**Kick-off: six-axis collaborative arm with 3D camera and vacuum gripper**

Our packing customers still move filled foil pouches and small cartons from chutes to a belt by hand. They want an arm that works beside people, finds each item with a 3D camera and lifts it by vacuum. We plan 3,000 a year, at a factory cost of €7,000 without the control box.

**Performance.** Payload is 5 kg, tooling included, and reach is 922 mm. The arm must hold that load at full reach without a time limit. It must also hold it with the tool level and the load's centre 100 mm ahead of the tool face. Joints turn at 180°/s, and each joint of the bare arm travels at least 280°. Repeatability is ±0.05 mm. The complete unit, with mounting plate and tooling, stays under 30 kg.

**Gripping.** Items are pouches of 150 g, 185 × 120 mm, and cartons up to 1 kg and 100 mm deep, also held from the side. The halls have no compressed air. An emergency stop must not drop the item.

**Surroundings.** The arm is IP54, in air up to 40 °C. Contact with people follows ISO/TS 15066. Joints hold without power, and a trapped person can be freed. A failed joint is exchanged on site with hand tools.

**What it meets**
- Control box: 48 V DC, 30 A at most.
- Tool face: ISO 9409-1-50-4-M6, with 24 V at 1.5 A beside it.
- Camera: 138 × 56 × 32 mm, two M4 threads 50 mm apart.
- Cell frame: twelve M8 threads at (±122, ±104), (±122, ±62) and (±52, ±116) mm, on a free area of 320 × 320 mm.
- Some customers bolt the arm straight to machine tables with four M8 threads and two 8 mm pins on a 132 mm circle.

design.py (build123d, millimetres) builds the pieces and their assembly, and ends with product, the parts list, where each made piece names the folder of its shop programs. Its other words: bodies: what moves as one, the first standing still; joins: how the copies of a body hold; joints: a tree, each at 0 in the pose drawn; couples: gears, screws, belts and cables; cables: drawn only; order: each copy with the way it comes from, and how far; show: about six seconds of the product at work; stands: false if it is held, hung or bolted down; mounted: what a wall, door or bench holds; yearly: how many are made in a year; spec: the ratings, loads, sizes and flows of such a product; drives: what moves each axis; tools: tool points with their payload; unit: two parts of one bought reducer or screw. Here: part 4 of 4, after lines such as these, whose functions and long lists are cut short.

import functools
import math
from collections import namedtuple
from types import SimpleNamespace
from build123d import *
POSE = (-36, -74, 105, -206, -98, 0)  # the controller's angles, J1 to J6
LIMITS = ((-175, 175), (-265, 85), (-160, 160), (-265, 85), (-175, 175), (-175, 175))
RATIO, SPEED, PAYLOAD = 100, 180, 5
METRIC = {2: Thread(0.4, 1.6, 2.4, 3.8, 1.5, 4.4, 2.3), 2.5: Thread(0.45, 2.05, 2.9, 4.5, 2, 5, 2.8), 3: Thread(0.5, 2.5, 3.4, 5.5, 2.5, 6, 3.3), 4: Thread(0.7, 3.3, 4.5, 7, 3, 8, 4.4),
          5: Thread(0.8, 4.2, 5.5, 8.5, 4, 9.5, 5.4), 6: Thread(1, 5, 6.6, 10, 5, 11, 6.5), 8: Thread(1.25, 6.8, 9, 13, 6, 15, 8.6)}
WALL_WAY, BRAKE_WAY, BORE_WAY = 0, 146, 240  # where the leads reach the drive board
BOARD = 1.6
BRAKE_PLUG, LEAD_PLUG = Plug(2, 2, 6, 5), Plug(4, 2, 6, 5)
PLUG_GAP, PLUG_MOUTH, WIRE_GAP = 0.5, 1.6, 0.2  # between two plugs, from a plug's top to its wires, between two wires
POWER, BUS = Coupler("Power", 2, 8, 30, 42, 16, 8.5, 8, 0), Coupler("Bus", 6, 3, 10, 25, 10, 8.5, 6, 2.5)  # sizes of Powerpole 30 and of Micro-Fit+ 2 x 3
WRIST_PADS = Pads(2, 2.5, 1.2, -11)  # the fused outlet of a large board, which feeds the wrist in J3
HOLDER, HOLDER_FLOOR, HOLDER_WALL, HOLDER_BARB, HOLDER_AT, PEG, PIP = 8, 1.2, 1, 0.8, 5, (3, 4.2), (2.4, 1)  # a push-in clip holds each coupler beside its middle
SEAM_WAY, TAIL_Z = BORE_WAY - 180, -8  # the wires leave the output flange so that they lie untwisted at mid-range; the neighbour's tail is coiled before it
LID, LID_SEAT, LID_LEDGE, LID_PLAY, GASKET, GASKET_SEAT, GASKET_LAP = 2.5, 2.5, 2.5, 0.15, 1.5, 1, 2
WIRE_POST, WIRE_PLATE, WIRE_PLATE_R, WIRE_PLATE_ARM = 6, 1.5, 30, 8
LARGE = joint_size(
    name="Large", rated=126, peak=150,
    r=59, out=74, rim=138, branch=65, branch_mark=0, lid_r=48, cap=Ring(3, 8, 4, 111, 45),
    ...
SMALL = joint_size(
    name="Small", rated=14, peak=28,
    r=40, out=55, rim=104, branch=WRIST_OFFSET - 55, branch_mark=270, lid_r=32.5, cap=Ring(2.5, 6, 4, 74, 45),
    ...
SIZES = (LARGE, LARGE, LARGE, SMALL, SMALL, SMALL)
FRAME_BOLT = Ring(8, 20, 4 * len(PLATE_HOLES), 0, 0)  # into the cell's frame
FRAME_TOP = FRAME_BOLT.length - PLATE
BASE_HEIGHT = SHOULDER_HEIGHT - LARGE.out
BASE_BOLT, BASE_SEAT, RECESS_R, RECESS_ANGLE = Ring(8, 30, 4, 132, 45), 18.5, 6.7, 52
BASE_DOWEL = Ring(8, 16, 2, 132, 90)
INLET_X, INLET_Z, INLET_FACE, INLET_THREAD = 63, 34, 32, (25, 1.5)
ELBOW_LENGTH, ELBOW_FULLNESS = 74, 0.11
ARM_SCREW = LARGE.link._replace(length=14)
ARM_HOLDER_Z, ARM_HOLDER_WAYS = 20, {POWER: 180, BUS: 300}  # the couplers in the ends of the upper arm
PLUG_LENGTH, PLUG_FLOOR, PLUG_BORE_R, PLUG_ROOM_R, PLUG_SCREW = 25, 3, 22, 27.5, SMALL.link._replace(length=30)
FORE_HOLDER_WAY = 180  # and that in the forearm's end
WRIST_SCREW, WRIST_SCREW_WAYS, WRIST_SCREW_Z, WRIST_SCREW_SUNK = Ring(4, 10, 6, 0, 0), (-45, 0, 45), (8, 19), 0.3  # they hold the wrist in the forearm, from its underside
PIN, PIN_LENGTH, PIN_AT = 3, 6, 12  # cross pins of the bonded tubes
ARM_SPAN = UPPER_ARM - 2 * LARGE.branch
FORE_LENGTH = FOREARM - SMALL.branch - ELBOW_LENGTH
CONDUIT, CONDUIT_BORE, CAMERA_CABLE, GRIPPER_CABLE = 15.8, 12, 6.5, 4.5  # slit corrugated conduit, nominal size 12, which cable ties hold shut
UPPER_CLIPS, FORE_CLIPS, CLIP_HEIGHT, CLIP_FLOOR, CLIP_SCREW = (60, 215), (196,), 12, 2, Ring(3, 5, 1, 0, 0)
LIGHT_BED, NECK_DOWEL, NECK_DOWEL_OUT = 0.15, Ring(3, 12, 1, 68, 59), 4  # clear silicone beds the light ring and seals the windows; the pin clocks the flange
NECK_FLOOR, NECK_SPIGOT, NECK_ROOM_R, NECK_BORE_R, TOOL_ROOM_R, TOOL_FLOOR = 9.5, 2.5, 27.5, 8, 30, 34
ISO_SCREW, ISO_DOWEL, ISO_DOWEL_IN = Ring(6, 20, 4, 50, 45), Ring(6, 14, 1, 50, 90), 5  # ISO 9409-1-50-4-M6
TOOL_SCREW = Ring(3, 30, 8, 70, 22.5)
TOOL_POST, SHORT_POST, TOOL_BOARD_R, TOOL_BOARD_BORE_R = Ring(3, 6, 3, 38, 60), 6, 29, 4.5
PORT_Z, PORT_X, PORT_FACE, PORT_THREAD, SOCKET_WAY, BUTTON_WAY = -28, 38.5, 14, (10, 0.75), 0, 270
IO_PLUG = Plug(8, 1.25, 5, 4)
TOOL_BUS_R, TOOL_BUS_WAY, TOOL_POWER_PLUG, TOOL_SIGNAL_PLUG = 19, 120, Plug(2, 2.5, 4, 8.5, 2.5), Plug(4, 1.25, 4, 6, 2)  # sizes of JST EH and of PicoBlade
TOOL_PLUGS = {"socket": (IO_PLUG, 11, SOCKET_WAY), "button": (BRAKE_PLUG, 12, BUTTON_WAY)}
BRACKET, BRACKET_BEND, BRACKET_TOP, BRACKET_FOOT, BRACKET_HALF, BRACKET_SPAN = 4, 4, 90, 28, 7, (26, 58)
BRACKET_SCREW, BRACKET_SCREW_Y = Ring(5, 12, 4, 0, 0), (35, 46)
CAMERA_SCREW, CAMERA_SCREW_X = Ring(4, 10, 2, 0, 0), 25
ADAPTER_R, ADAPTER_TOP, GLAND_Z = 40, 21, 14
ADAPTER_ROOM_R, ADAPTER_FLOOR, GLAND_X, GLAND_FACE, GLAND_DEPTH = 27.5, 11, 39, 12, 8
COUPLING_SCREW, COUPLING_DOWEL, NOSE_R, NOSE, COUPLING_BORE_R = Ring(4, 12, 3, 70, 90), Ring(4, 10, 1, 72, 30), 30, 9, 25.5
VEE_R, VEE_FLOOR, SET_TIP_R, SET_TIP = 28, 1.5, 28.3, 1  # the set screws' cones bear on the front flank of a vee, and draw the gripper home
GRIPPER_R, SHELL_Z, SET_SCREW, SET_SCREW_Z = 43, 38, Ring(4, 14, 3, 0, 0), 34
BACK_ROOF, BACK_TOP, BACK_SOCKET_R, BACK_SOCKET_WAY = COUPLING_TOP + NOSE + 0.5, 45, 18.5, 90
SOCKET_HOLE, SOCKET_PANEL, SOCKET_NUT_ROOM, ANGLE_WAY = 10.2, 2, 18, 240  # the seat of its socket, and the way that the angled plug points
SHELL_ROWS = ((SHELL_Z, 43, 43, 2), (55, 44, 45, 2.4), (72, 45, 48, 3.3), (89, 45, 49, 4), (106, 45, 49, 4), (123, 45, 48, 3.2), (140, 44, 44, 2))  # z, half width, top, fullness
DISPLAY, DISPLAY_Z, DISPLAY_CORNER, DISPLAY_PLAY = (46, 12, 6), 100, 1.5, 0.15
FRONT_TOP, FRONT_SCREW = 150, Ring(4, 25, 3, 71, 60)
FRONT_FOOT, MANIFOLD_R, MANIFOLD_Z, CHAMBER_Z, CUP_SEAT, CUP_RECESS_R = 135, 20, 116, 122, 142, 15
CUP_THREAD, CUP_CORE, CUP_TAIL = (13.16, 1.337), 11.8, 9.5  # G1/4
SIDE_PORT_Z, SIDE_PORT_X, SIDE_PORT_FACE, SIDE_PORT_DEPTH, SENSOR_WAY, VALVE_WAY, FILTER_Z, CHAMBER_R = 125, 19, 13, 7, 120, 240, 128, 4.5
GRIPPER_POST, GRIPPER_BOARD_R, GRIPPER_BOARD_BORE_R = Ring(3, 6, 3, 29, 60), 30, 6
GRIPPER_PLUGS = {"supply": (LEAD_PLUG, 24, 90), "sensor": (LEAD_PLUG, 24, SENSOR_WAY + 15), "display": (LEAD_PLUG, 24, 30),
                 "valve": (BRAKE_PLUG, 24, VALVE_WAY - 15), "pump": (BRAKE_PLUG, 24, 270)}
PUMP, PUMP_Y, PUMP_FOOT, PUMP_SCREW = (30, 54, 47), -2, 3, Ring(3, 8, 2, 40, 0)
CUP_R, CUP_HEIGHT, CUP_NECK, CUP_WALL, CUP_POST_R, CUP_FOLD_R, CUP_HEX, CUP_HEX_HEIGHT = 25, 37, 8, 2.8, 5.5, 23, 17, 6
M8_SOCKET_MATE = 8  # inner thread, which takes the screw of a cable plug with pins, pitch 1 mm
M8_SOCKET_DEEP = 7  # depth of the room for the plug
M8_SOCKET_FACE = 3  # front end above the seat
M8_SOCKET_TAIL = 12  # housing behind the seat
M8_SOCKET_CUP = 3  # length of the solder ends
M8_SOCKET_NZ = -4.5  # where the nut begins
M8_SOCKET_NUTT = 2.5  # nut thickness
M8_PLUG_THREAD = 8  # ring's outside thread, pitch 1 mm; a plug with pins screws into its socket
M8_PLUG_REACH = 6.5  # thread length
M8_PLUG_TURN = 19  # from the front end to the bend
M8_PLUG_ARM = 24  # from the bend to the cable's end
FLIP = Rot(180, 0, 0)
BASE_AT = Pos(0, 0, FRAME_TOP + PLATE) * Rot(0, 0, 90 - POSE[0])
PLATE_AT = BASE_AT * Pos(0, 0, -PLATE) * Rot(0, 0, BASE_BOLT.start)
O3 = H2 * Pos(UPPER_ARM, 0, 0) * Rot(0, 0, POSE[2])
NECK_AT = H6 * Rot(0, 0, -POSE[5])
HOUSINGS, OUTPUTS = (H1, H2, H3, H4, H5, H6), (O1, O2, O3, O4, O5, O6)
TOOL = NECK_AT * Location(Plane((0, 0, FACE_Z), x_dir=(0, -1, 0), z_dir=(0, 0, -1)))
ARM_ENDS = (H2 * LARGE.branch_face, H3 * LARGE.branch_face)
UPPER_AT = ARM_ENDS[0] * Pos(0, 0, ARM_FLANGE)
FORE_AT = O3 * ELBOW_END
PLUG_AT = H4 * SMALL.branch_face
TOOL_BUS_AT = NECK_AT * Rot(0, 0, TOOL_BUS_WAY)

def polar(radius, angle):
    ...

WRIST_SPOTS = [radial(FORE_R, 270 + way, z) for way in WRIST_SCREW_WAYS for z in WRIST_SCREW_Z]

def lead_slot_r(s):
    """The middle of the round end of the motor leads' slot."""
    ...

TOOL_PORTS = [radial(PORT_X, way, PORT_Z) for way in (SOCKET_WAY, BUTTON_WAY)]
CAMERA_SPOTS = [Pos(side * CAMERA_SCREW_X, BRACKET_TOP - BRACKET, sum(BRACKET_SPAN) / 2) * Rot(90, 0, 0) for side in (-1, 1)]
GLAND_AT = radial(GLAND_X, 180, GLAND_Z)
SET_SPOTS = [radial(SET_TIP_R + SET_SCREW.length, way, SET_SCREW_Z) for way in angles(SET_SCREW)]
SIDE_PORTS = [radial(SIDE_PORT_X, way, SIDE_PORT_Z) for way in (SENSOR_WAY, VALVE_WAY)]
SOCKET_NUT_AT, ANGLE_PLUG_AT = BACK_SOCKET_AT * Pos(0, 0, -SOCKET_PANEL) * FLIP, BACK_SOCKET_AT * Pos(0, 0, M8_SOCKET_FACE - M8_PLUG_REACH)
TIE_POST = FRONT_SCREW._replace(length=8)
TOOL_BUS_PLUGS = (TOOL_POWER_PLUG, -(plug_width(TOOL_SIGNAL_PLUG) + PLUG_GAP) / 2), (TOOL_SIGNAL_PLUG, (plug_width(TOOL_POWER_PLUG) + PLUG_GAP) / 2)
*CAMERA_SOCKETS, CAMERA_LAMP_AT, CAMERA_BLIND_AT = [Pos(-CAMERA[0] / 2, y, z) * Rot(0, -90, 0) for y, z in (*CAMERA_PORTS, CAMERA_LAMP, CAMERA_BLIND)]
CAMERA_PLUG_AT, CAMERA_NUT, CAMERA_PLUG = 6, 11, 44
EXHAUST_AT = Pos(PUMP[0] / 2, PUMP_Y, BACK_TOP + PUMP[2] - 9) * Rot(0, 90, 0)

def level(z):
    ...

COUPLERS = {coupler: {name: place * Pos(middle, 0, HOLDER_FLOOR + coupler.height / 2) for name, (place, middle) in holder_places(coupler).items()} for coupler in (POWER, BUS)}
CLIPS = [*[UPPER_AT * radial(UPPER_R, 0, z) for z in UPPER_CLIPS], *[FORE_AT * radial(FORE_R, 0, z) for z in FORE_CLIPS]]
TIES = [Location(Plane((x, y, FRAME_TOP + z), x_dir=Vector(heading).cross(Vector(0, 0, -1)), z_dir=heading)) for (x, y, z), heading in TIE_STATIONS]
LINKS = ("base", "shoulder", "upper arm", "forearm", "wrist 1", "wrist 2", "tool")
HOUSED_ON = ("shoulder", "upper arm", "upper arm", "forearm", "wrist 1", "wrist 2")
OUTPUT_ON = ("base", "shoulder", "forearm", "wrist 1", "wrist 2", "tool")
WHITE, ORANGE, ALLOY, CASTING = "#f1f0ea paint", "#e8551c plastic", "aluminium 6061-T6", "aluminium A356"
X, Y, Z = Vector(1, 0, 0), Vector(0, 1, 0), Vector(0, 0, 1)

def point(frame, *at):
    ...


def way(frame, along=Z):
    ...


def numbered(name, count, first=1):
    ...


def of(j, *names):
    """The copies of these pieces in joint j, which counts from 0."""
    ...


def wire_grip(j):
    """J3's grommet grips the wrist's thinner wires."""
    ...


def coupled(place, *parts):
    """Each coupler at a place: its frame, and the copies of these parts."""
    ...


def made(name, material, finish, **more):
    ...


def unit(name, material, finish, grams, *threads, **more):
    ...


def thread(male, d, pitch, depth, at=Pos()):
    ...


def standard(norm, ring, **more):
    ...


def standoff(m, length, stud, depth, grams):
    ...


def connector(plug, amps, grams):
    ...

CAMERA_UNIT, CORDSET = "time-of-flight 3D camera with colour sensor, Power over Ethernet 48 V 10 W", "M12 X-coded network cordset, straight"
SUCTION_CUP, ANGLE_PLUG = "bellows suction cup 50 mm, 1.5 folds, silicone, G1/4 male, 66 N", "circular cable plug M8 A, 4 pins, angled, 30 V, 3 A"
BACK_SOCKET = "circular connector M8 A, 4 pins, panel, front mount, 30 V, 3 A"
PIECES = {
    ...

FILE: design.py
    **made("Camera yoke", ALLOY, "aluminium"), **made("Camera bracket", "aluminium 5052-H32", "aluminium"), **made("Adapter", ALLOY, "aluminium"), **made("Coupling", ALLOY, "aluminium"),
    **made("Gripper back", ALLOY, "aluminium"), **made("Gripper shell", "ABS", "#f3efe2 plastic"), **made("Gripper front", ALLOY, "aluminium"), **made("Gripper board", "FR4", "green"),
    "Frame bolt": standard("ISO4762", FRAME_BOLT, finish="stainless steel"), "Base dowel": standard("ISO2338", BASE_DOWEL), "Base bolt": standard("ISO4762", BASE_BOLT, finish="stainless steel"),
    "Arm screw": standard("ISO4762", ARM_SCREW), "Arm dowel": standard("ISO2338", LARGE.dowel), "Forearm screw": standard("ISO4762", PLUG_SCREW), "Forearm dowel": standard("ISO2338", SMALL.dowel),
    "Wrist screw": standard("ISO10642", WRIST_SCREW, finish="stainless steel"), "Tube pin": {"bought": f"ISO2338 {PIN}x{PIN_LENGTH}"}, "Clip screw": standard("ISO7380", CLIP_SCREW), "Shell screw": {"bought": "ISO7380 M3x8"},
    "Neck dowel": standard("ISO2338", NECK_DOWEL), "Tool flange screw": standard("ISO4762", TOOL_SCREW), "Short board screw": {"bought": "ISO4762 M3x5"},
    "Tool dowel": standard("ISO2338", ISO_DOWEL), "Bracket screw": standard("ISO4762", BRACKET_SCREW, finish="blackened steel"), "Camera screw": standard("ISO4762", CAMERA_SCREW),
    "Adapter screw": standard("ISO4762", ISO_SCREW), "Coupling screw": standard("ISO4762", COUPLING_SCREW), "Coupling dowel": standard("ISO2338", COUPLING_DOWEL),
    "Gripper set screw": unit(f"set screw with cone point, DIN 914, M{SET_SCREW.m} x {SET_SCREW.length}", "steel", "blackened steel", 1,
                              thread(True, SET_SCREW.m, METRIC[SET_SCREW.m].pitch, SET_SCREW.length - (SET_SCREW.m - SET_TIP) / 2)),
    "Pump screw": standard("ISO4762", PUMP_SCREW), "Front screw": standard("ISO10642", FRONT_SCREW, finish="stainless steel"),
    "Large plate standoff": standoff(3, WIRE_POST, 6, 4.5, 1.4), "Short standoff": standoff(3, SHORT_POST, 6, 4.5, 1.4), "Gripper post": standoff(TIE_POST.m, FRONT_FOOT - BACK_TOP, TIE_POST.length, 12, 32),
    "Base socket": unit("circular panel connector M25, 6 poles, two of them for 30 A, 60 V, shell earthed", "brass, nickel plated", "nickel", 50, thread(True, *INLET_THREAD, 12)),
    "Tool socket": unit("circular panel connector M8, 8 poles, 30 V, 1.5 A", "brass, nickel plated", "nickel", 6, thread(True, *PORT_THREAD, 10)),
    "Gripper socket": unit(BACK_SOCKET, "brass, nickel plated", "nickel", 5, thread(True, *PORT_THREAD, M8_SOCKET_TAIL), thread(False, M8_SOCKET_MATE, 1, M8_SOCKET_DEEP, level(M8_SOCKET_FACE))),
    "Gripper socket insert": unit(BACK_SOCKET, "pa66", "black plastic", 0.7), "Gripper socket contacts": unit(BACK_SOCKET, "brass, gold plated", "gold", 0.6),
    "Gripper socket nut": unit(BACK_SOCKET, "brass, nickel plated", "nickel", 1, thread(False, *PORT_THREAD, M8_SOCKET_NUTT, level(M8_SOCKET_NZ + M8_SOCKET_NUTT))),
    "Gripper plug nut": unit(ANGLE_PLUG, "brass, nickel plated", "nickel", 2.7, thread(True, M8_PLUG_THREAD, 1, M8_PLUG_REACH, level(M8_PLUG_REACH))),
    "Gripper plug grip": unit(ANGLE_PLUG, "pa66", "black plastic", 3), "Gripper plug pins": unit(ANGLE_PLUG, "brass, gold plated", "gold", 0.31),
    "Teach button": unit("sealed push button M10, 24 V", "stainless steel", "stainless steel", 5, thread(True, *PORT_THREAD, 10)),
    "Four-pole plug": connector(LEAD_PLUG, 5, 0.6), "Two-pole plug": connector(BRAKE_PLUG, 5, 0.3), "Eight-pole plug": connector(IO_PLUG, 1.5, 0.4),
    "Conduit clip": unit(f"screw-on clip for corrugated conduit of {CONDUIT} mm, nominal size {CONDUIT_BORE}", "pa66", "black plastic", 1.5),
    "Cable tie": unit("cable tie 2.5 x 100, nylon, 80 N", "pa66", "black plastic", 0.3, flexible=True),
    "Camera body": unit(CAMERA_UNIT, "aluminium", "#e8622c paint", 252, *[thread(False, 4, 0.7, 8, at * level(-BRACKET)) for at in CAMERA_SPOTS]),
    "Camera front": unit(CAMERA_UNIT, "acrylic", "black plastic", 24), "Camera cover": unit(CAMERA_UNIT, "aluminium", "black paint", 30),
    "Camera status lens": unit(CAMERA_UNIT, "acrylic", "#8f86ff plastic", 0.01), "Camera reset cap": unit(CAMERA_UNIT, "steel", "blackened steel", 0.4),
    "Camera network socket": unit(CAMERA_UNIT, "brass", "nickel", 6, thread(False, 12, 1, CAMERA_PLUG_AT - 1, level(CAMERA_PLUG_AT))), "Camera trigger socket": unit(CAMERA_UNIT, "brass", "nickel", 3),
    "Camera plug nut": unit(CORDSET, "brass", "nickel", 12, thread(True, 12, 1, 4)), "Camera plug grip": unit(CORDSET, "pa66", "black plastic", 10),
    "Cable gland": unit(f"cable gland M8 for {GRIPPER_CABLE} mm cable", "brass", "nickel", 3, thread(True, 8, 1.25, 5.5)),
    "Vacuum pump": unit("twin-head diaphragm vacuum pump 24 V 8 W, 10 l/min, -70 kPa", "aluminium and plastic", "#3a3c40 plastic", 165, thread(False, 5, 0.8, 6, level(-BACK_TOP) * EXHAUST_AT)),
    "Silencer": unit("sintered silencer M5", "bronze", "bronze", 3, thread(True, 5, 0.8, 4.5)), "Hose barb": unit("hose barb M5 for 4 mm bore", "brass", "nickel", 2.5, thread(True, 5, 0.8, 4.5)),
    "Vacuum sensor": unit("vacuum sensor M5, 0 to -100 kPa, 5 V", "stainless steel", "steel", 5, thread(True, 5, 0.8, 4.5)),
    "Release valve": unit("screw-in solenoid vent valve 2/2, M5, 24 V 1 W, closed at rest", "stainless steel", "steel", 11, thread(True, 5, 0.8, 4.5)),
    "Vacuum filter": unit("felt filter disc 12.2 x 2", "felt", "white felt", 0.1), "Vacuum hose": unit("silicone hose 6 x 4", "silicone", "translucent white", 0.4, flexible=True),
    "Vacuum display": unit("OLED display module 46 x 12, I2C, 5 V", "glass and plastic", "black plastic", 5),
    "Suction cup fitting": unit(SUCTION_CUP, "brass", "nickel", 23.3, thread(True, *CUP_THREAD, CUP_TAIL, FLIP)), "Suction cup": unit(SUCTION_CUP, "silicone rubber", "translucent white", 11.7, flexible=True),
    "Bag": unit("filled foil pouch 185 x 120", "foil laminate", "#a9a6a4 plastic", 150, prop=True),
}


# ---------------------------------------------------------------- what moves as one
SOCKET_PARTS, ANGLE_PARTS = [f"Gripper socket{part}-1" for part in ("", " insert", " contacts")], [f"Gripper plug {part}-1" for part in ("nut", "grip", "pins")]
CAMERA_PARTS = [f"Camera {name}-1" for name in ("body", "front", "cover", "status lens", "reset cap", "network socket", "trigger socket")]
TOOL_BOARD_PLUGS = ["Small bus plug-1", "Small signal plug-1", "Eight-pole plug-1", "Two-pole plug-1"]
GRIPPER_BOARD_PLUGS = numbered("Four-pole plug", 3) + numbered("Two-pole plug", 2, 2)
COUPLED_ON = {f"{place} {j + 1}": links[j] for place, links in (("flange", OUTPUT_ON), ("branch", HOUSED_ON)) for j in range(6)}


def board_plugs(j):
    return of(j, "phase plug", "coil plug")


def bodies():
    """The gap rings float between two links, and only the vacuum holds the bag"""
    found = {link: [] for link in LINKS}
    for j, s in enumerate(SIZES):
        found[HOUSED_ON[j]] += of(j, "housing", "output bearing outer", "output bearing seal", "race screw", "gear case", "case dowel", "circular spline", "spline screw", "motor carrier", "lip seal",
                                  "rotor bearing outer", "stator", "windings", "wave washer", "rear plate", "plate screw", "tie screw", "brake body", "brake screw", "encoder reader", "board standoff",
                                  "drive board", "board screw", "cap gasket", "cap ring", "lid", "cap screw") + board_plugs(j) + wire_grip(j)
        if s is LARGE:
            found[HOUSED_ON[j]] += of(j, "heat bridge", "bridge screw", "thermal pad", "plate standoff", "wire plate")
        found[OUTPUT_ON[j]] += of(j, "output flange", "flange screw", "flange dowel", "seam seal", "gap ring", "cable tube", "output bearing inner", "hub screw", "flexspline", "cup washer",
                                  "friction shim", "cup screw", "tube bearing inner", "encoder nut", "output encoder ring", "tube bush")
        found[f"rotor {j + 1}"] = of(j, "wave generator", "Oldham ring", "wave hub", "rotor shaft", "rotor", "rotor bearing inner", "brake hub", "brake disc", "encoder hub", "encoder screw",
                                     "tube bearing outer", "motor encoder ring")
    for place, link in COUPLED_ON.items():
        found[link] += [copy for _, copies in coupled(place, "clip", "socket", "plug") for copy in copies]
    found["upper arm"] += ["Upper arm tube-1", *numbered("Arm screw", 2 * ARM_SCREW.count), *[copy for name in ("Arm flange", "Arm band", "Arm dowel", "Tube pin", "Conduit clip", "Clip screw") for copy in numbered(name, 2)]]
    found["forearm"] += ["Elbow-1", "Forearm tube-1", "Forearm end-1", "Forearm dowel-1", *numbered("Forearm screw", PLUG_SCREW.count), *numbered("Wrist screw", WRIST_SCREW.count),
                         "Tube pin-3", "Conduit clip-3", "Clip screw-3", *numbered("Cable tie", 2)]
    singles = ("Tool neck", "Neck dowel", "Light ring", "Tool flange", "Tool board", "Tool socket", "Teach button", "Tool dowel", "Camera yoke", "Camera bracket", "Camera plug nut", "Camera plug grip",
               "Adapter", "Cable gland", "Coupling", "Coupling dowel", "Gripper back", "Gripper socket nut", "Vacuum pump", "Silencer", "Vacuum hose",
               "Gripper shell", "Shell screw", "Vacuum display", "Gripper front", "Hose barb", "Vacuum sensor", "Release valve", "Vacuum filter", "Gripper board", "Suction cup fitting", "Suction cup", "Bag")
    several = {"Tool flange screw": TOOL_SCREW.count, "Short standoff": 6, "Short board screw": 6, "Bracket screw": 4, "Camera screw": 2, "Adapter screw": 4,
               "Coupling screw": 3, "Gripper set screw": 3, "Gripper post": 3, "Pump screw": 2, "Front screw": 3}
    found["tool"] += [f"{name}-1" for name in singles] + [copy for name, count in several.items() for copy in numbered(name, count)]
    found["tool"] += [*CAMERA_PARTS, *SOCKET_PARTS, *ANGLE_PARTS, *TOOL_BOARD_PLUGS, *GRIPPER_BOARD_PLUGS, "Cable tie-3"]
    return found


def coupler_joins(place, carrier, half):
    return [join for _, (clip, held) in coupled(place, "clip", half) for join in ([clip, carrier, "press"], [held, clip, "snap"])]


def joint_joins(j):
    pairs = [("cable tube", "output flange", "glue"), ("lip seal", "motor carrier", "press"), ("stator", "motor carrier", "glue"), ("rotor", "rotor shaft", "glue"),
             ("wave hub", "rotor shaft", "press"), ("rear plate", "motor carrier", "press"), ("rotor bearing inner", "rotor shaft", "press"), ("motor encoder ring", "encoder hub", "glue"),
             ("output encoder ring", "encoder nut", "glue"), ("lid", "cap ring", "glue"), ("brake hub", "rotor shaft", "glue"), ("case dowel", "gear case", "press"),
             ("seam seal", "output flange", "press"), ("tube bush", "cable tube", "press"), ("encoder reader", "drive board", "solder"), *[("thermal pad", "heat bridge", "glue")] * (SIZES[j] is LARGE)]
    neighbour = ("Base-1", "Large housing-1", "Elbow-1", "Small housing-2", "Small housing-3", "Tool neck-1")[j]
    return [*[[copy, *of(j, other), how] for name, other, how in pairs for copy in of(j, name)], *[[plug, *of(j, "drive board"), "solder"] for plug in board_plugs(j)],
            [*of(j, "flange dowel"), neighbour, "press"], [*wire_grip(j), *of(j, "wire plate" if SIZES[j] is LARGE else "drive board"), "press"],
            *coupler_joins(f"flange {j + 1}", *of(j, "output flange"), "socket")]


# Socket head screws in the joints are class 12.9, and the castings are aged to T6 before they are milled. Threads take a medium locking compound, which also seals through holes and vacuum ports;
# screws through plastics have a nylon patch instead. Flange sealant closes the faces between the links and round the gears' grease
# Of each plug only the socket is soldered, and the lip seal's rubber case has its interference as sold
# Arm bands, seam seals and hose are stretched on, the felt filter is squeezed in, and the light ring lies in silicone
JOINS = [
    *[join for j in range(6) for join in joint_joins(j)],
    *[[dowel, "Mounting plate-1", "press"] for dowel in numbered("Base dowel", 2)],
    *[join for k in (1, 2) for join in ([f"Arm flange-{k}", "Upper arm tube-1", "glue"], [f"Arm band-{k}", f"Arm flange-{k}", "press"], [f"Arm dowel-{k}", f"Large housing-{k + 1}", "press"],
                                        [f"Tube pin-{k}", "Upper arm tube-1", "press"])],
    *coupler_joins("branch 2", "Arm flange-1", "plug"), *coupler_joins("branch 3", "Arm flange-2", "plug"), *coupler_joins("branch 4", "Forearm end-1", "plug"),
    ["Forearm tube-1", "Elbow-1", "glue"], ["Tube pin-3", "Forearm tube-1", "press"], ["Forearm dowel-1", "Small housing-1", "press"], ["Neck dowel-1", "Tool neck-1", "press"],
    ["Light ring-1", "Tool flange-1", "glue"], ["Tool dowel-1", "Adapter-1", "press"], ["Coupling dowel-1", "Coupling-1", "press"],
    ["Gripper socket insert-1", "Gripper socket-1", "glue"],  # potted, as sold
    *[[plug, "Tool board-1", "solder"] for plug in TOOL_BOARD_PLUGS],
    *[[plug, "Gripper board-1", "solder"] for plug in GRIPPER_BOARD_PLUGS],
    ["Vacuum hose-1", "Vacuum pump-1", "press"], ["Vacuum hose-1", "Hose barb-1", "press"], ["Vacuum filter-1", "Gripper front-1", "press"], ["Vacuum display-1", "Gripper shell-1", "glue"],
]


# ---------------------------------------------------------------- order of assembly
def put(copies, frame=None, along=Z, travel=150):
    copies = [copies] if isinstance(copies, str) else copies
    return {"put": copies, "from": way(frame, along), "travel": travel} if frame else {"put": copies}


def group(name, *steps):
    return {"group": name, "steps": list(steps)}


def clip_steps(place, *parts, out=None):
    """Clips are pushed into their holes. A coupler is mated in the hand, with the link held just off its seat, and snapped into its clip. out: the open end of an arm's flange."""
    return [{"put": copies, "path": [[15 * v for v in way(at)], [80 * v for v in way(out)]]} if out else put(copies, at, travel=30) for at, copies in coupled(place, *parts)]


def joint_steps(j):
    """A joint is built, wired, run in and calibrated on the bench, where its flange screws hold it, and is fitted and exchanged as a whole.
    Its board comes with two tails that end in bare crimp contacts. One is led out of the branch as the board goes in; the other is dropped through the tube and its open bush.
    The split bush is laid round the wires and pressed home last, and with the joint at mid-range the contacts are clicked into their housings."""
    at, tag, large = HOUSINGS[j], f"J{j + 1}", SIZES[j] is LARGE
    front, rear = zip(of(j, "rotor bearing outer"), of(j, "rotor bearing inner"))

    def down(*names):
        return [put(of(j, name), at) for name in names]

    cooling = down("heat bridge", "bridge screw", "thermal pad") if large else []
    cover = down("plate standoff", "wire plate") if large else []
    return [
        group(f"{tag} gear case", put(of(j, "gear case")), *[put(dowel, at, side, 30) for dowel, side in zip(of(j, "case dowel"), (-Z, Z))]),
        group(f"{tag} flange", put(of(j, "output flange")), *down("seam seal", "flange screw"), *clip_steps(f"flange {j + 1}", "clip")),
        group(f"{tag} rotor", put(of(j, "rotor shaft")), *down("rotor"), put(list(front), at, -Z), put(list(rear), at)),
        group(f"{tag} motor", put(of(j, "motor carrier")), put(of(j, "lip seal"), at, -Z), put(of(j, "stator", "windings"), at), put(f"@{tag} rotor", at), *down("wave washer", "rear plate", "plate screw"),
              put(of(j, "wave generator", "Oldham ring", "wave hub"), at, -Z), put(of(j, "brake body", "brake disc", "brake hub"), at), *down("brake screw", "encoder hub", "motor encoder ring"),
              *[put(screw, at, side, 30) for screw, side in zip(of(j, "encoder screw"), (X, -X))], *cooling),
        group(f"{tag} board", put(of(j, "drive board")), put(of(j, "encoder reader"), at, -Z), put(board_plugs(j), at)),
        group(tag, put(of(j, "housing")), put(f"@{tag} gear case", at), put(of(j, "output bearing outer", "output bearing inner", "output bearing seal"), at, -Z), put(of(j, "race screw"), at, -Z),
              put(f"@{tag} flange", at, -Z), *down("hub screw", "cable tube", "friction shim", "flexspline", "cup washer", "cup screw", "circular spline", "spline screw"),
              put(f"@{tag} motor", at), *down("tie screw"), put(of(j, "tube bearing outer", "tube bearing inner"), at), *down("encoder nut", "output encoder ring", "board standoff"),
              put(of(j, "tube bush"), at, -Z), put(f"@{tag} board", at), *cover, *down("board screw"), put(wire_grip(j), at))]


def seat_steps(j):
    """The neighbouring link gets its dowel and gap ring."""
    return [put(of(j, name), OUTPUTS[j]) for name in ("flange dowel", "gap ring")]


def plug_steps(j):
    return clip_steps(f"flange {j + 1}", "socket", "plug")

def link_steps(j, name, side):
    """The joint (side 1) or its neighbour (side -1) is pushed straight onto pilot and dowel, without power. A long key tightens all the captive screws from the cap's end, and the cap goes on.
    The key ways stand over the screws at every 30 degrees of J1 to J3, and at every 45 of the wrist (J6: from NECK_TURN). A dead joint is turned the last 15 or 22.5 by hand,
    with 48 V on its coil plug or with its brake unscrewed; if the gear has seized, the motor is drawn out and the circular spline unscrewed."""
    return [put(name, OUTPUTS[j], side * Z), *[put(of(j, part), HOUSINGS[j]) for part in ("cap gasket", "cap ring", "lid", "cap screw")]]


def branch_steps(j, end):
    return [step for parts in (("clip",), ("socket", "plug")) for step in clip_steps(f"branch {j + 1}", *parts, out=end)]


def arm_end(k):
    """An arm flange is screwed to its joint before the tube stands in the driver's way."""
    copies = f"Arm dowel-{k}", f"Arm flange-{k}", numbered("Arm screw", ARM_SCREW.count, (k - 1) * ARM_SCREW.count + 1)
    return group(f"J{k + 1} with flange", put(f"@J{k + 1}"), *[put(copy, ARM_ENDS[k - 1]) for copy in copies], *branch_steps(k, ARM_ENDS[k - 1]))


ORDER = [
    *[step for j in range(6) for step in joint_steps(j)],
    put("Mounting plate-1"), put(numbered("Frame bolt", FRAME_BOLT.count), PLATE_AT),
    put(numbered("Base dowel", 2), BASE_AT), put("Base-1", BASE_AT), put(numbered("Base bolt", 4), BASE_AT), put("Base socket-1", BASE_AT, X),
    arm_end(1), arm_end(2),
    group("upper arm", put("Upper arm tube-1"), put("@J2 with flange", UPPER_AT, -Z), put("@J3 with flange", UPPER_AT), put(numbered("Tube pin", 2), UPPER_AT, X),
          put("Arm band-1", ARM_ENDS[0], travel=60), put("Arm band-2", ARM_ENDS[1], travel=60), *plug_steps(1)),  # the bands are slid onto the bare tube, and wait at its middle until now
    *seat_steps(0), group("shoulder", put("@J1"), *plug_steps(0)), *link_steps(0, "@shoulder", 1),
    *seat_steps(1), *link_steps(1, "@upper arm", 1),
    group("forearm", put("Elbow-1"), put("Forearm tube-1", FORE_AT), put("Tube pin-3", FORE_AT, X), *seat_steps(2)), *plug_steps(2), *link_steps(2, "@forearm", -1),
    group("J4 with end", put("@J4"), put("Forearm dowel-1", PLUG_AT), put("Forearm end-1", PLUG_AT), put(numbered("Forearm screw", PLUG_SCREW.count), PLUG_AT), *branch_steps(3, PLUG_AT)),
    put("@J4 with end", FORE_AT), *[put(screw, PLUG_AT * at, travel=30) for screw, at in zip(numbered("Wrist screw", WRIST_SCREW.count), WRIST_SPOTS)],
    *[step for j in (3, 4) for step in (group(f"J{j + 2} with dowel", put(f"@J{j + 2}"), *seat_steps(j)), *plug_steps(j), *link_steps(j, f"@J{j + 2} with dowel", -1))],
    group("tool neck", put("Tool neck-1"), put("Neck dowel-1", TOOL), *seat_steps(5)), *link_steps(5, "@tool neck", -1),
    group("tool board", put("Tool board-1"), put(TOOL_BOARD_PLUGS, TOOL)),
    put(numbered("Short standoff", 3), TOOL), put("@tool board", TOOL), put(numbered("Short board screw", 3), TOOL),
    group("tool flange", put("Tool flange-1"), put("Light ring-1", NECK_AT), put("Tool socket-1", NECK_AT * TOOL_PORTS[0]), put("Teach button-1", NECK_AT * TOOL_PORTS[1])),
    put("@tool flange", TOOL), put(numbered("Tool flange screw", TOOL_SCREW.count), TOOL),
    group("adapter", put("Adapter-1"), put("Tool dowel-1", TOOL, -Z)), put("Camera yoke-1", TOOL), put("@adapter", TOOL), put(numbered("Adapter screw", 4), TOOL), put("Cable gland-1", TOOL, -X),
    put("Coupling-1", TOOL), put(numbered("Coupling screw", 3), TOOL), put("Coupling dowel-1", TOOL),
    group("gripper board", put("Gripper board-1"), put(GRIPPER_BOARD_PLUGS, TOOL, -Z)),
    group("manifold", put("Gripper front-1"), put("Vacuum filter-1", TOOL), put("Hose barb-1", TOOL, -Z), put("Vacuum sensor-1", TOOL * SIDE_PORTS[0]), put("Release valve-1", TOOL * SIDE_PORTS[1]),
          put(numbered("Short standoff", 3, 4), TOOL, -Z), put("@gripper board", TOOL, -Z), put(numbered("Short board screw", 3, 4), TOOL, -Z)),
    group("gripper", put("Gripper back-1"), put(SOCKET_PARTS, TOOL, -Z), put("Gripper socket nut-1", TOOL), put("Vacuum pump-1", TOOL), put(numbered("Pump screw", 2), TOOL), put("Silencer-1", TOOL, X),
          put("Vacuum hose-1", TOOL), put(numbered("Gripper post", 3), TOOL), put("Gripper shell-1", TOOL), put("Shell screw-1", TOOL, -Y), put("Vacuum display-1", TOOL, Y),
          put("@manifold", TOOL), put(numbered("Front screw", 3), TOOL), put(["Suction cup fitting-1", "Suction cup-1"], TOOL), put(ANGLE_PARTS, TOOL, -Z)),
    put("@gripper", TOOL), *[put(screw, TOOL * at, travel=20) for screw, at in zip(numbered("Gripper set screw", 3), SET_SPOTS)],
    group("camera", put("Camera bracket-1"), put(CAMERA_PARTS, TOOL, Y), put(numbered("Camera screw", 2), TOOL, -Y)),
    put("@camera", TOOL, Y), put(numbered("Bracket screw", 2), TOOL, -X), put(numbered("Bracket screw", 2, 3), TOOL, X), put(["Camera plug nut-1", "Camera plug grip-1"], TOOL, -X),
    *[put(f"{name}-{k + 1}", at, travel=30) for k, at in enumerate(CLIPS) for name in ("Conduit clip", "Clip screw")],
    {"put": numbered("Cable tie", len(TIES)), "in_place": "tied"}, put("Bag-1", TOOL),
]


# ---------------------------------------------------------------- cables
def run(body, frame, *stations):
    """Stations of a cable on one body: a point and the way that it heads there."""
    return [[body, point(frame, *at), way(frame, Vector(heading))] for at, heading in stations]


def back(stations):
    return [[body, at, [-v for v in heading]] for body, at, heading in reversed(stations)]


def cable(d, colour, *runs):
    return {"d": d, "finish": f"{colour} plastic", "through": [station for stations in runs for station in stations]}


def curl(centre, radius, ways, heights):
    """Stations along an arc or a helix, from its first way and height to its last."""
    (first, last), (low, high) = ways, heights
    count, climb = math.ceil(abs(last - first) / 60), (high - low) / (radius * math.radians(abs(last - first)))
    steps = [(first + (last - first) * k / count, low + (high - low) * k / count) for k in range(count + 1)]
    return [(Vector(*centre, z) + polar(radius, angle), (*polar(1, angle + math.copysign(90, last - first)), climb)) for angle, z in steps]


def mouth_z(s, plug):
    return s.board_top + plug.height - PLUG_MOUTH


def over_edge(s, plug, lane):
    """From a plug's mouth outward, and down through the notch in the board."""
    z = mouth_z(s, plug)
    return ((s.plug_r, lane, z), X), ((s.wire_r, lane, z - s.bend - 0.5), -Z)


def pad_lane(power, signal, side):
    """side: -1 is plus, 0 is minus, 1 the signal lead."""
    return signal.lane if side > 0 else power.lane + (side + 0.5) * power.pitch


def contact(wires, side):
    """The coupler of a wire, and how far beside its middle the wire enters. In the wrist one coupler takes all."""
    if wires is SMALL:
        return BUS, side * SMALL.lane
    return (BUS, 0) if side > 0 else (POWER, (side + 0.5) * POWER.pitch)


def tube_wires(j):
    return LARGE if j < 2 else SMALL


def flange_contact(j, side):
    """Where a wire enters its socket in an output flange, with x along SEAM_WAY."""
    coupler, beside = contact(tube_wires(j), side)
    middle = SIZES[j].couplers[coupler]
    return coupler.length / 2, math.copysign(abs(middle) + beside, middle), -HOLDER_FLOOR - coupler.height / 2


def wall_run(j, side):
    """From the board's underside, over the rear plate and sideways into the branch."""
    s = SIZES[j]
    pad, lane, sweep = pad_lane(*s.pads, side), side * s.lane, s.bend + s.lane
    x, z = s.branch + TAIL_Z, s.out + math.sqrt(s.loop_r**2 - sweep**2)
    return run(HOUSED_ON[j], HOUSINGS[j], ((s.tail_r, pad, s.board_z), -Z), ((s.tail_r, pad, z + s.bend), -Z), ((x - sweep, lane, z), X), ((x - lane, sweep, z), Y))


def plug_run(j, side):
    """The neighbour's tail lies round joint j's output flange, and turns in to its plug."""
    s, (x, y, z), height = SIZES[j], flange_contact(j, side), TAIL_Z - side * tube_wires(j).lane
    turn = (s.loop_r**2 - x**2 - y**2) / (2 * (s.loop_r - y))
    leaves = math.degrees(math.atan2(y - turn, -x)) % 360 - 360
    return run(OUTPUT_ON[j], OUTPUTS[j] * Rot(0, 0, SEAM_WAY), *curl((0, 0), s.loop_r, (-SEAM_WAY - 35, leaves), (height, height)), *curl((-x, y - turn), turn, (leaves, -270), (height, z))[1:])


def tube_run(j, side):
    """From the board in an arch to the split bush, and loose down the cable tube, whose middle has half of the joint's twist."""
    s = SIZES[j]
    pad, lane, top = pad_lane(WRIST_PADS if j == 2 else s.pads[0], s.pads[1], side), side * tube_wires(j).lane, s.rim + LID_SEAT - s.wire / 2 - 0.4
    twist = (POSE[j] - sum(LIMITS[j]) / 2) * (1 if j == 2 else -1)
    rise = [((s.tail_r, pad, z), Z) for z in (s.board_top, top - s.bend)]
    arch = *rise, ((s.tail_r - s.bend, pad, top), -X), ((s.bend - WIRE_GAP, lane, top), -X), ((-WIRE_GAP, lane, top - s.bend), -Z), ((0, lane, s.board_z - 2), -Z)
    return run(HOUSED_ON[j], HOUSINGS[j] * Rot(0, 0, BORE_WAY), *arch) + run(HOUSED_ON[j], HOUSINGS[j] * Rot(0, 0, BORE_WAY + twist / 2), ((0, lane, s.board_z / 2), -Z))


def socket_run(j, side):
    """Through the tube, out of its open bush, and in a slack loop to the socket."""
    (x, y, z), wires = flange_contact(j, side), tube_wires(j)
    lane = side * wires.lane * (1 if j == 2 else -1)
    loop = curl((x, (y + lane) / 2), abs(y - lane) / 2, (math.copysign(90, -y), math.copysign(90, y)), (z, z))
    return tube_run(j, side) + run(OUTPUT_ON[j], OUTPUTS[j] * Rot(0, 0, SEAM_WAY), ((0, lane, z + wires.bend), -Z), ((wires.bend, lane, z), X), *loop)


def arm_contact(j, side, end):
    """Where a wire enters the plug (end -1) or leaves the socket (end 1) in the arm at joint j's branch."""
    coupler, beside = contact(SIZES[j], side)
    return run(HOUSED_ON[j], COUPLERS[coupler][f"branch {j + 1}"], ((end * coupler.length / 2, -beside, 0), X))


def arm_run(j, side, holder_way):
    """From the board round the branch to the plug in the arm."""
    s, height = SIZES[j], TAIL_Z - side * SIZES[j].lane
    around = curl((0, 0), s.loop_r - 1, (-37, min(holder_way - 300, -42)), (height, height))
    return wall_run(j, side) + run(HOUSED_ON[j], HOUSINGS[j] * s.branch_face, *around) + arm_contact(j, side, -1)


def tool_run(side):
    """From J6's tube through the tool board, and in a slack loop to the plugs."""
    (plug, beside), lane = TOOL_BUS_PLUGS[side > 0], -side * SMALL.lane
    face, sweep = -NECK_FLOOR - SHORT_POST - BOARD, SMALL.bend + SMALL.lane
    z, pole = face - TOOL_POWER_PLUG.height - sweep, 0 if side > 0 else (side + 0.5) * plug.pitch
    loop = run("tool", NECK_AT * Rot(0, 0, SEAM_WAY), ((0, lane, z + SMALL.bend), -Z), *curl((SMALL.bend, sweep), sweep - lane, (-90, 0), (z, z)))
    return tube_run(5, side) + loop + run("tool", TOOL_BUS_AT, ((TOOL_BUS_R, -beside - pole, face - plug.height), Z))


def harness(colour, side):
    """The two tails of each joint, the base socket's lead, and an extension lead in each arm."""
    wide, narrow, arm_way = side * LARGE.lane, side * SMALL.lane, ARM_HOLDER_WAYS[contact(LARGE, side)[0]]
    base = run("base", BASE_AT, ((INLET_X - 12, 0, INLET_Z - wide), -X), *curl((0, 0), 33, (-25, -430), (INLET_Z - wide, BASE_HEIGHT - LARGE.collar - wide)))
    upper = run("upper arm", ARM_ENDS[0], *curl((0, 0), 30 - wide, (arm_way + 20, arm_way + 340 + (-2 * arm_way) % 360), (70, ARM_SPAN - 70)))
    fore = run("forearm", PLUG_AT, *curl((0, 0), 28 + narrow, (FORE_HOLDER_WAY + 20, FORE_HOLDER_WAY + 380), (55, FORE_LENGTH - 55)))
    elbow = run("forearm", O3, ((ELBOW_LENGTH, narrow, -LARGE.branch), -X), ((30, 25 + narrow, -30), (-0.3, 0, 1)), ((LARGE.loop_r, 0, TAIL_Z - narrow), -Y))
    heavy = [base + plug_run(0, side), socket_run(0, side), wall_run(0, side) + plug_run(1, side), socket_run(1, side),
             arm_run(1, side, arm_way), arm_contact(1, side, 1) + upper + back(arm_contact(2, side, 1)), arm_run(2, side, arm_way)]
    light = [socket_run(2, side), arm_contact(3, side, 1) + fore + elbow + plug_run(2, side), arm_run(3, side, FORE_HOLDER_WAY), socket_run(3, side),
             wall_run(4, side) + plug_run(3, side), socket_run(4, side), wall_run(5, side) + plug_run(4, side), tool_run(side)]
    return [cable(s.wire, colour, stations) for s, leads in ((LARGE, heavy), (SMALL, light)) for stations in leads]


def to_brake(s, lane):
    """Down from the board's edge and in to the coil; in a large joint, over the head of a tie screw."""
    over_head = (((s.tie.pcd - METRIC[s.tie.m].head) / 2, lane, s.deck_z + s.tie.m + 2), (-1, 0, -0.6))
    return ((s.wire_r, lane, s.deck_z + 12), -Z), *[over_head] * (s is LARGE), ((s.brake_r, lane, s.plate_top + 4), -X)


def joint_leads(j):
    s, body, at = SIZES[j], HOUSED_ON[j], HOUSINGS[j]
    d = s.phase
    phases = [cable(d, colour, run(body, at * Rot(0, 0, s.motor_way), *over_edge(s, s.motor_plug, lane), ((lead_slot_r(s) + 0.6, lane, s.deck_z + 2), (-0.3, 0, -1)), ((s.coil_r[1] - 1.2, lane, s.coil_z[1]), (-0.2, 0, -1))))
              for colour, lane in (("yellow", -d - 0.1), ("green", 0), ("blue", d + 0.1))]
    coil = [cable(1, colour, run(body, at * Rot(0, 0, BRAKE_WAY), *over_edge(s, BRAKE_PLUG, lane), *to_brake(s, lane))) for colour, lane in (("red", -0.7), ("black", 0.7))]
    return phases + coil


def tool_leads():
    leads = []
    for name, d in (("socket", 2.4), ("button", 1.6)):
        plug, radius, angle = TOOL_PLUGS[name]
        top = -NECK_FLOOR - SHORT_POST - BOARD - plug.height
        leads.append(cable(d, "grey", run("tool", NECK_AT * Rot(0, 0, angle), ((radius, 0, top), -Z), ((radius + 8, 0, PORT_Z), X), ((PORT_X - 10, 0, PORT_Z), X))))
    return leads


def gripper_leads():
    def mouth(name):
        plug, radius, angle = GRIPPER_PLUGS[name]
        return (*polar(radius, angle), MANIFOLD_Z - SHORT_POST - BOARD - plug.height), Z

    def round_edge(name, port_way, body_r):
        plug, radius, angle = GRIPPER_PLUGS[name]
        low = MANIFOLD_Z - SHORT_POST - BOARD - 3
        return cable(1.6, "grey", run("tool", TOOL * Rot(0, 0, angle), ((radius + plug.length / 2, 0, low), X), ((GRIPPER_BOARD_R + 3, 0, low + 6), Z)),
                     run("tool", TOOL * Rot(0, 0, port_way), ((SIDE_PORT_X + 12, math.copysign(body_r, angle - port_way), SIDE_PORT_Z), Z)))

    def past_pump(side):
        return [((0, PUMP_Y + side * (PUMP[1] / 2 + 2), BACK_TOP + z), Z) for z in (PUMP[2] - 23, PUMP[2] - 1)]

    bend, coil_r = 3 * GRIPPER_CABLE, 14.5  # one spare turn in the adapter lets the plug be drawn out of the coupling
    entry, outlet = math.sqrt((bend + coil_r) ** 2 - bend**2), (ANGLE_PLUG_AT * Pos(M8_PLUG_ARM, -bend, M8_PLUG_TURN)).position
    feed = run("tool", TOOL, ((5 - GLAND_X, 0, GLAND_Z), X), ((-entry, 0, GLAND_Z), X), *curl((0, 0), coil_r, (math.degrees(math.atan2(bend, -entry)), 0), (GLAND_Z, GLAND_Z + 2)),
               *curl((outlet.X, outlet.Y), bend, (0, ANGLE_WAY - 450), (GLAND_Z + 3, outlet.Z)))
    supply = ((*polar(BACK_SOCKET_R, BACK_SOCKET_WAY), BACK_ROOF + M8_SOCKET_TAIL + M8_SOCKET_CUP), (0, 0.3, 1)), *past_pump(1), mouth("supply")
    pump = ((0, PUMP_Y - PUMP[0] / 2 + 0.5, BACK_TOP + 10), -Y), *past_pump(-1), mouth("pump")
    display = ((6, SHELL_ROWS[3][2] - DISPLAY[2], DISPLAY_Z - 3), -Y), ((13, 20, DISPLAY_Z - 5), (1, -1, 0)), mouth("display")
    return [cable(GRIPPER_CABLE, "black", feed), cable(3, "grey", run("tool", TOOL, *supply)), cable(2, "red", run("tool", TOOL, *pump)), cable(2, "grey", run("tool", TOOL, *display)),
            round_edge("sensor", SENSOR_WAY, 5), round_edge("valve", VALVE_WAY, 6)]


def hanging(body, *points):
    """Free points of a cable, with their heights above the cell's frame."""
    return [[body, [x, y, FRAME_TOP + z]] for x, y, z in points]


def dress():
    """The conduit on the outside of the arm, and the two cables that leave its end."""
    def clipped(body, clip):
        return run(body, clip, ((8, 0, CLIP_HEIGHT), -X), ((-8, 0, CLIP_HEIGHT), -X))

    def tied(body, *ties):
        return [station for tie in ties for station in run(body, tie, ((0, 0, 0), Z))]

    end = (18, -570, 414)
    conduit = cable(CONDUIT, "black", hanging("base", (20, 230, CONDUIT / 2), (120, 190, 25)), hanging("shoulder", (205, 95, 110)), hanging("upper arm", (222, 15, 205)), clipped("upper arm", CLIPS[0]), clipped("upper arm", CLIPS[1]),
                    hanging("upper arm", (208, -96, 492), (222, -118, 550), (221, -165, 580), (198, -220, 562)), hanging("forearm", (166, -255, 530), (134, -275, 490), (85, -275, 440), (30, -283, 410)),
                    clipped("forearm", CLIPS[2]),
                    hanging("forearm", (-30, -366, 373)), tied("forearm", *TIES[:2]),
                    hanging("forearm", (-77, -502, 377), (-76, -526, 398), (-70, -527, 440), (-66, -512, 486), (-63, -483, 518), (-54, -445, 517), (-28, -430, 488), (1, -422, 461)),
                    hanging("wrist 1", (50, -402, 443), (102, -388, 445)), hanging("wrist 2", (132, -385, 484), (120, -398, 528), (79, -418, 548), (35, -440, 544), (-6, -465, 521)),
                    hanging("tool", (-32, -497, 485), (-42, -525, 447), (-33, -548, 416), (-11, -562, 405)), tied("tool", TIES[2]), hanging("tool", end))
    camera = cable(CAMERA_CABLE, "black", run("tool", TOOL * CAMERA_SOCKETS[0], ((0, 0, CAMERA_PLUG_AT + CAMERA_NUT + CAMERA_PLUG), Z)),
                   hanging("tool", (-63, -592, 570), (-46, -592, 545), (-21, -592, 517), (3, -591, 479), (16, -586, 446), end))
    gripper = cable(GRIPPER_CABLE, "black", run("tool", TOOL * GLAND_AT, ((0, 0, -5), Z), ((0, 0, 5), Z)), hanging("tool", (28, -580, 452), (32, -600, 438), (48, -600, 424), (42, -580, 418), end))
    return [conduit, camera, gripper]


def axis(j):
    """Out of the cap on the large joints, out of the output on the wrist."""
    return way(HOUSINGS[j], Z if SIZES[j] is LARGE else -Z)


product = {
    "name": "Six-axis collaborative arm with 3D camera and vacuum gripper",
    "yearly": 3000,
    "pieces": PIECES,
    "bodies": bodies(),
    "joins": JOINS,
    # The ranges are the bare arm's. In this cell the controller's soft limits keep the upper arm off the plate, and camera and bag off the links
    "joints": [*[{"name": f"J{j + 1}", "type": "hinge", "on": LINKS[j], "moves": LINKS[j + 1], "at": point(HOUSINGS[j], 0, 0, s.race_z + s.race_width / 2), "axis": axis(j),
                  "range": [limit - POSE[j] for limit in LIMITS[j]]} for j, s in enumerate(SIZES)],
               *[{"name": f"J{j + 1} rotor", "type": "hinge", "on": HOUSED_ON[j], "moves": f"rotor {j + 1}", "at": point(HOUSINGS[j], 0, 0, s.stack_z), "axis": axis(j)} for j, s in enumerate(SIZES)]],
    # In J1 and J2 the housing turns about a standing flexspline, so the rotor runs the way of the joint.
    "couples": [{"follows": f"J{j + 1} rotor", "drive": f"J{j + 1}", "ratio": RATIO if j < 2 else -RATIO, "between": of(j, "wave generator", "flexspline"), "unit": True} for j in range(6)],
    # Rated: large joints 1.8 N m x 100 x 70%; small joints the gear's largest average torque. Peak: the drives' current limit, 18 A and 3.8 A.
    "drives": [{"joint": f"J{j + 1}", "by": of(j, "stator", "rotor"), "rated": s.rated, "peak": s.peak, "speed": SPEED, "brake": True} for j, s in enumerate(SIZES)],
    # With the tool level, J4 carries the full 5 kg with their centre up to 120 mm from the flange, and the one cup holds a box of 1.3 kg, 100 mm deep.
    "tools": [{"on": "Tool flange-1", "at": point(TOOL, 0, 0, 0), "payload_kg": PAYLOAD}],  # camera, adapter and gripper are part of these 5 kg
    # 48 V, 6 A in usual work, 30 A at most: control box, base socket, then red and black (2.5 mm2) from board to board, J1 to J3, with a power coupler at each seam. The socket's shell earths the base.
    # J1 and J2 at peak torque and full speed take 28 A; the controller plans each move of all six within 30 A, and the wrist within 8 A.
    # Wrist, 48 V 8 A: a fuse on J3's board, then red and black (0.75 mm2) through the bus couplers to J4, J5 and J6. The tool board's plug carries its own 1 A only.
    # The control box holds the mains supply, the fuses and, on the arm's side of its contactor, the resistor that takes the braking energy. Each board has a suppressor.
    # The white lead carries CAN and two stop lines of 48 V, which two contacts of the stop button's safety relay feed and no motor can:
    # STOP_A, 0.1 A, alone supplies each board's 12 V converter and so its gate drivers; STOP_B, 0.75 A, alone supplies the six brake coils. Each board reads both back.
    # The button opens both lines and the contactor: the torque is off and the brakes close, whatever a controller or one transistor does.
    # To free a person, the control box's release key is held. From the mains or from the box's 48 V battery it feeds the rail and both stop lines: the drives take the weight,
    # then the brakes open, and the arm is led away by hand. No brake opens on a dead motor: a second transistor in each coil's return conducts only while the gate drivers have their 12 V.
    # Forcing a closed brake is the last resort, with the arm propped: 286 N m (620 to 830 N at the wrist, as drawn), or 57 N m in the wrist, under the gears' momentary 369 and 70 N m.
    # On each drive board a step-down converter makes 3.3 V 0.25 A from the rail for controller, bus and encoders.
    # Each motor: three half bridges with a thermistor, phase plug, yellow, green and blue leads; the controller's comparators trip on the shunts' over-current.
    # A large joint's bridges lose 3.5 W at 15 A; pad and heat bridge keep them 18 K over the rear plate.
    # Each brake: a switch with a Zener clamp, coil plug, red and black leads. Each pair of encoders: two readers soldered under the drive board, on its SSI port.
    # Tool board: 24 V 1.5 A behind an electronic fuse, RS-485 with a TVS array at its plug, two inputs and two current-limited outputs by the grey lead to the tool socket; the teach button by the other grey lead;
    # 3.3 V from a step-down converter; eight red, eight green and eight blue lamps that shine sideways into the ring.
    # Gripper: 24 V 0.4 A and the signal "grip" from the control box, and "held" back to it, through conduit, gland and the plug in the coupling, so that the vacuum outlasts a stop.
    # Its board switches pump and valve, reads the vacuum sensor and drives the display, each by a lead of its own. Camera: Power over Ethernet, 48 V 0.2 A, through the conduit.
    # The tails are loose, fine-stranded single cores with thin PTFE walls and no jacket, soldered into the boards and staked there with silicone. They twist 175 degrees each way at most;
    # the 0.3 mm that this draws in comes out of the loop before the flange. A lead of several cores is one cable here
    # Leads in tool flange and gripper have 60 mm to spare for plugging, and the conduit runs on loose to the control box
    "cables": [*harness("red", -1), *harness("black", 0), *harness("white", 1), *[lead for j in range(6) for lead in joint_leads(j)], *tool_leads(), *gripper_leads(), *dress()],
    "order": ORDER,
    "show": [{"move": {"J1": -25, "J2": 10, "J3": -25, "J4": 100, "J5": 8, "J6": 30}, "seconds": 1.5},
             {"move": {"J1": 40, "J2": -22, "J3": -20, "J4": 127, "J5": 8, "J6": 95}, "seconds": 1.2},
             {"move": {"J1": 110, "J2": 8, "J3": -12, "J4": 89, "J5": 8, "J6": -85}, "seconds": 1.6},
             {"move": {"J1": 50, "J2": -20, "J3": -5, "J4": 40, "J5": 50, "J6": -30}, "seconds": 1.2},
             {"move": {f"J{j + 1}": 0 for j in range(6)}, "seconds": 1.2}],
    "stands": False,
    "mounted": ["Mounting plate-1", *numbered("Frame bolt", FRAME_BOLT.count)],
    # The arm weighs 22 kg; 2.7 kg for the plate with its bolts and 1.9 kg for the tooling are estimates. IP54 is the arm's: the gripper has open vents
    "spec": {"grams": 26600, "volts": 48, "watts": 290, "ip": 54, "mates": [["Tool flange-1", "PCD 50"], ["Base-1", "PCD 132"]],
             "loads": [{"on": "Tool flange-1", "newtons": round(9.81 * PAYLOAD)}, *[{"joint": f"J{j + 1}", "newton_metres": s.peak} for j, s in enumerate(SIZES)]],
             "flows": [{"of": "air", "bar": -0.6, "in": point(TOOL, 0, 0, CUP_SEAT + CUP_HEX_HEIGHT), "out": point(TOOL, 0, 0, BACK_TOP + PUMP[2]), "bore": 2}]},
}
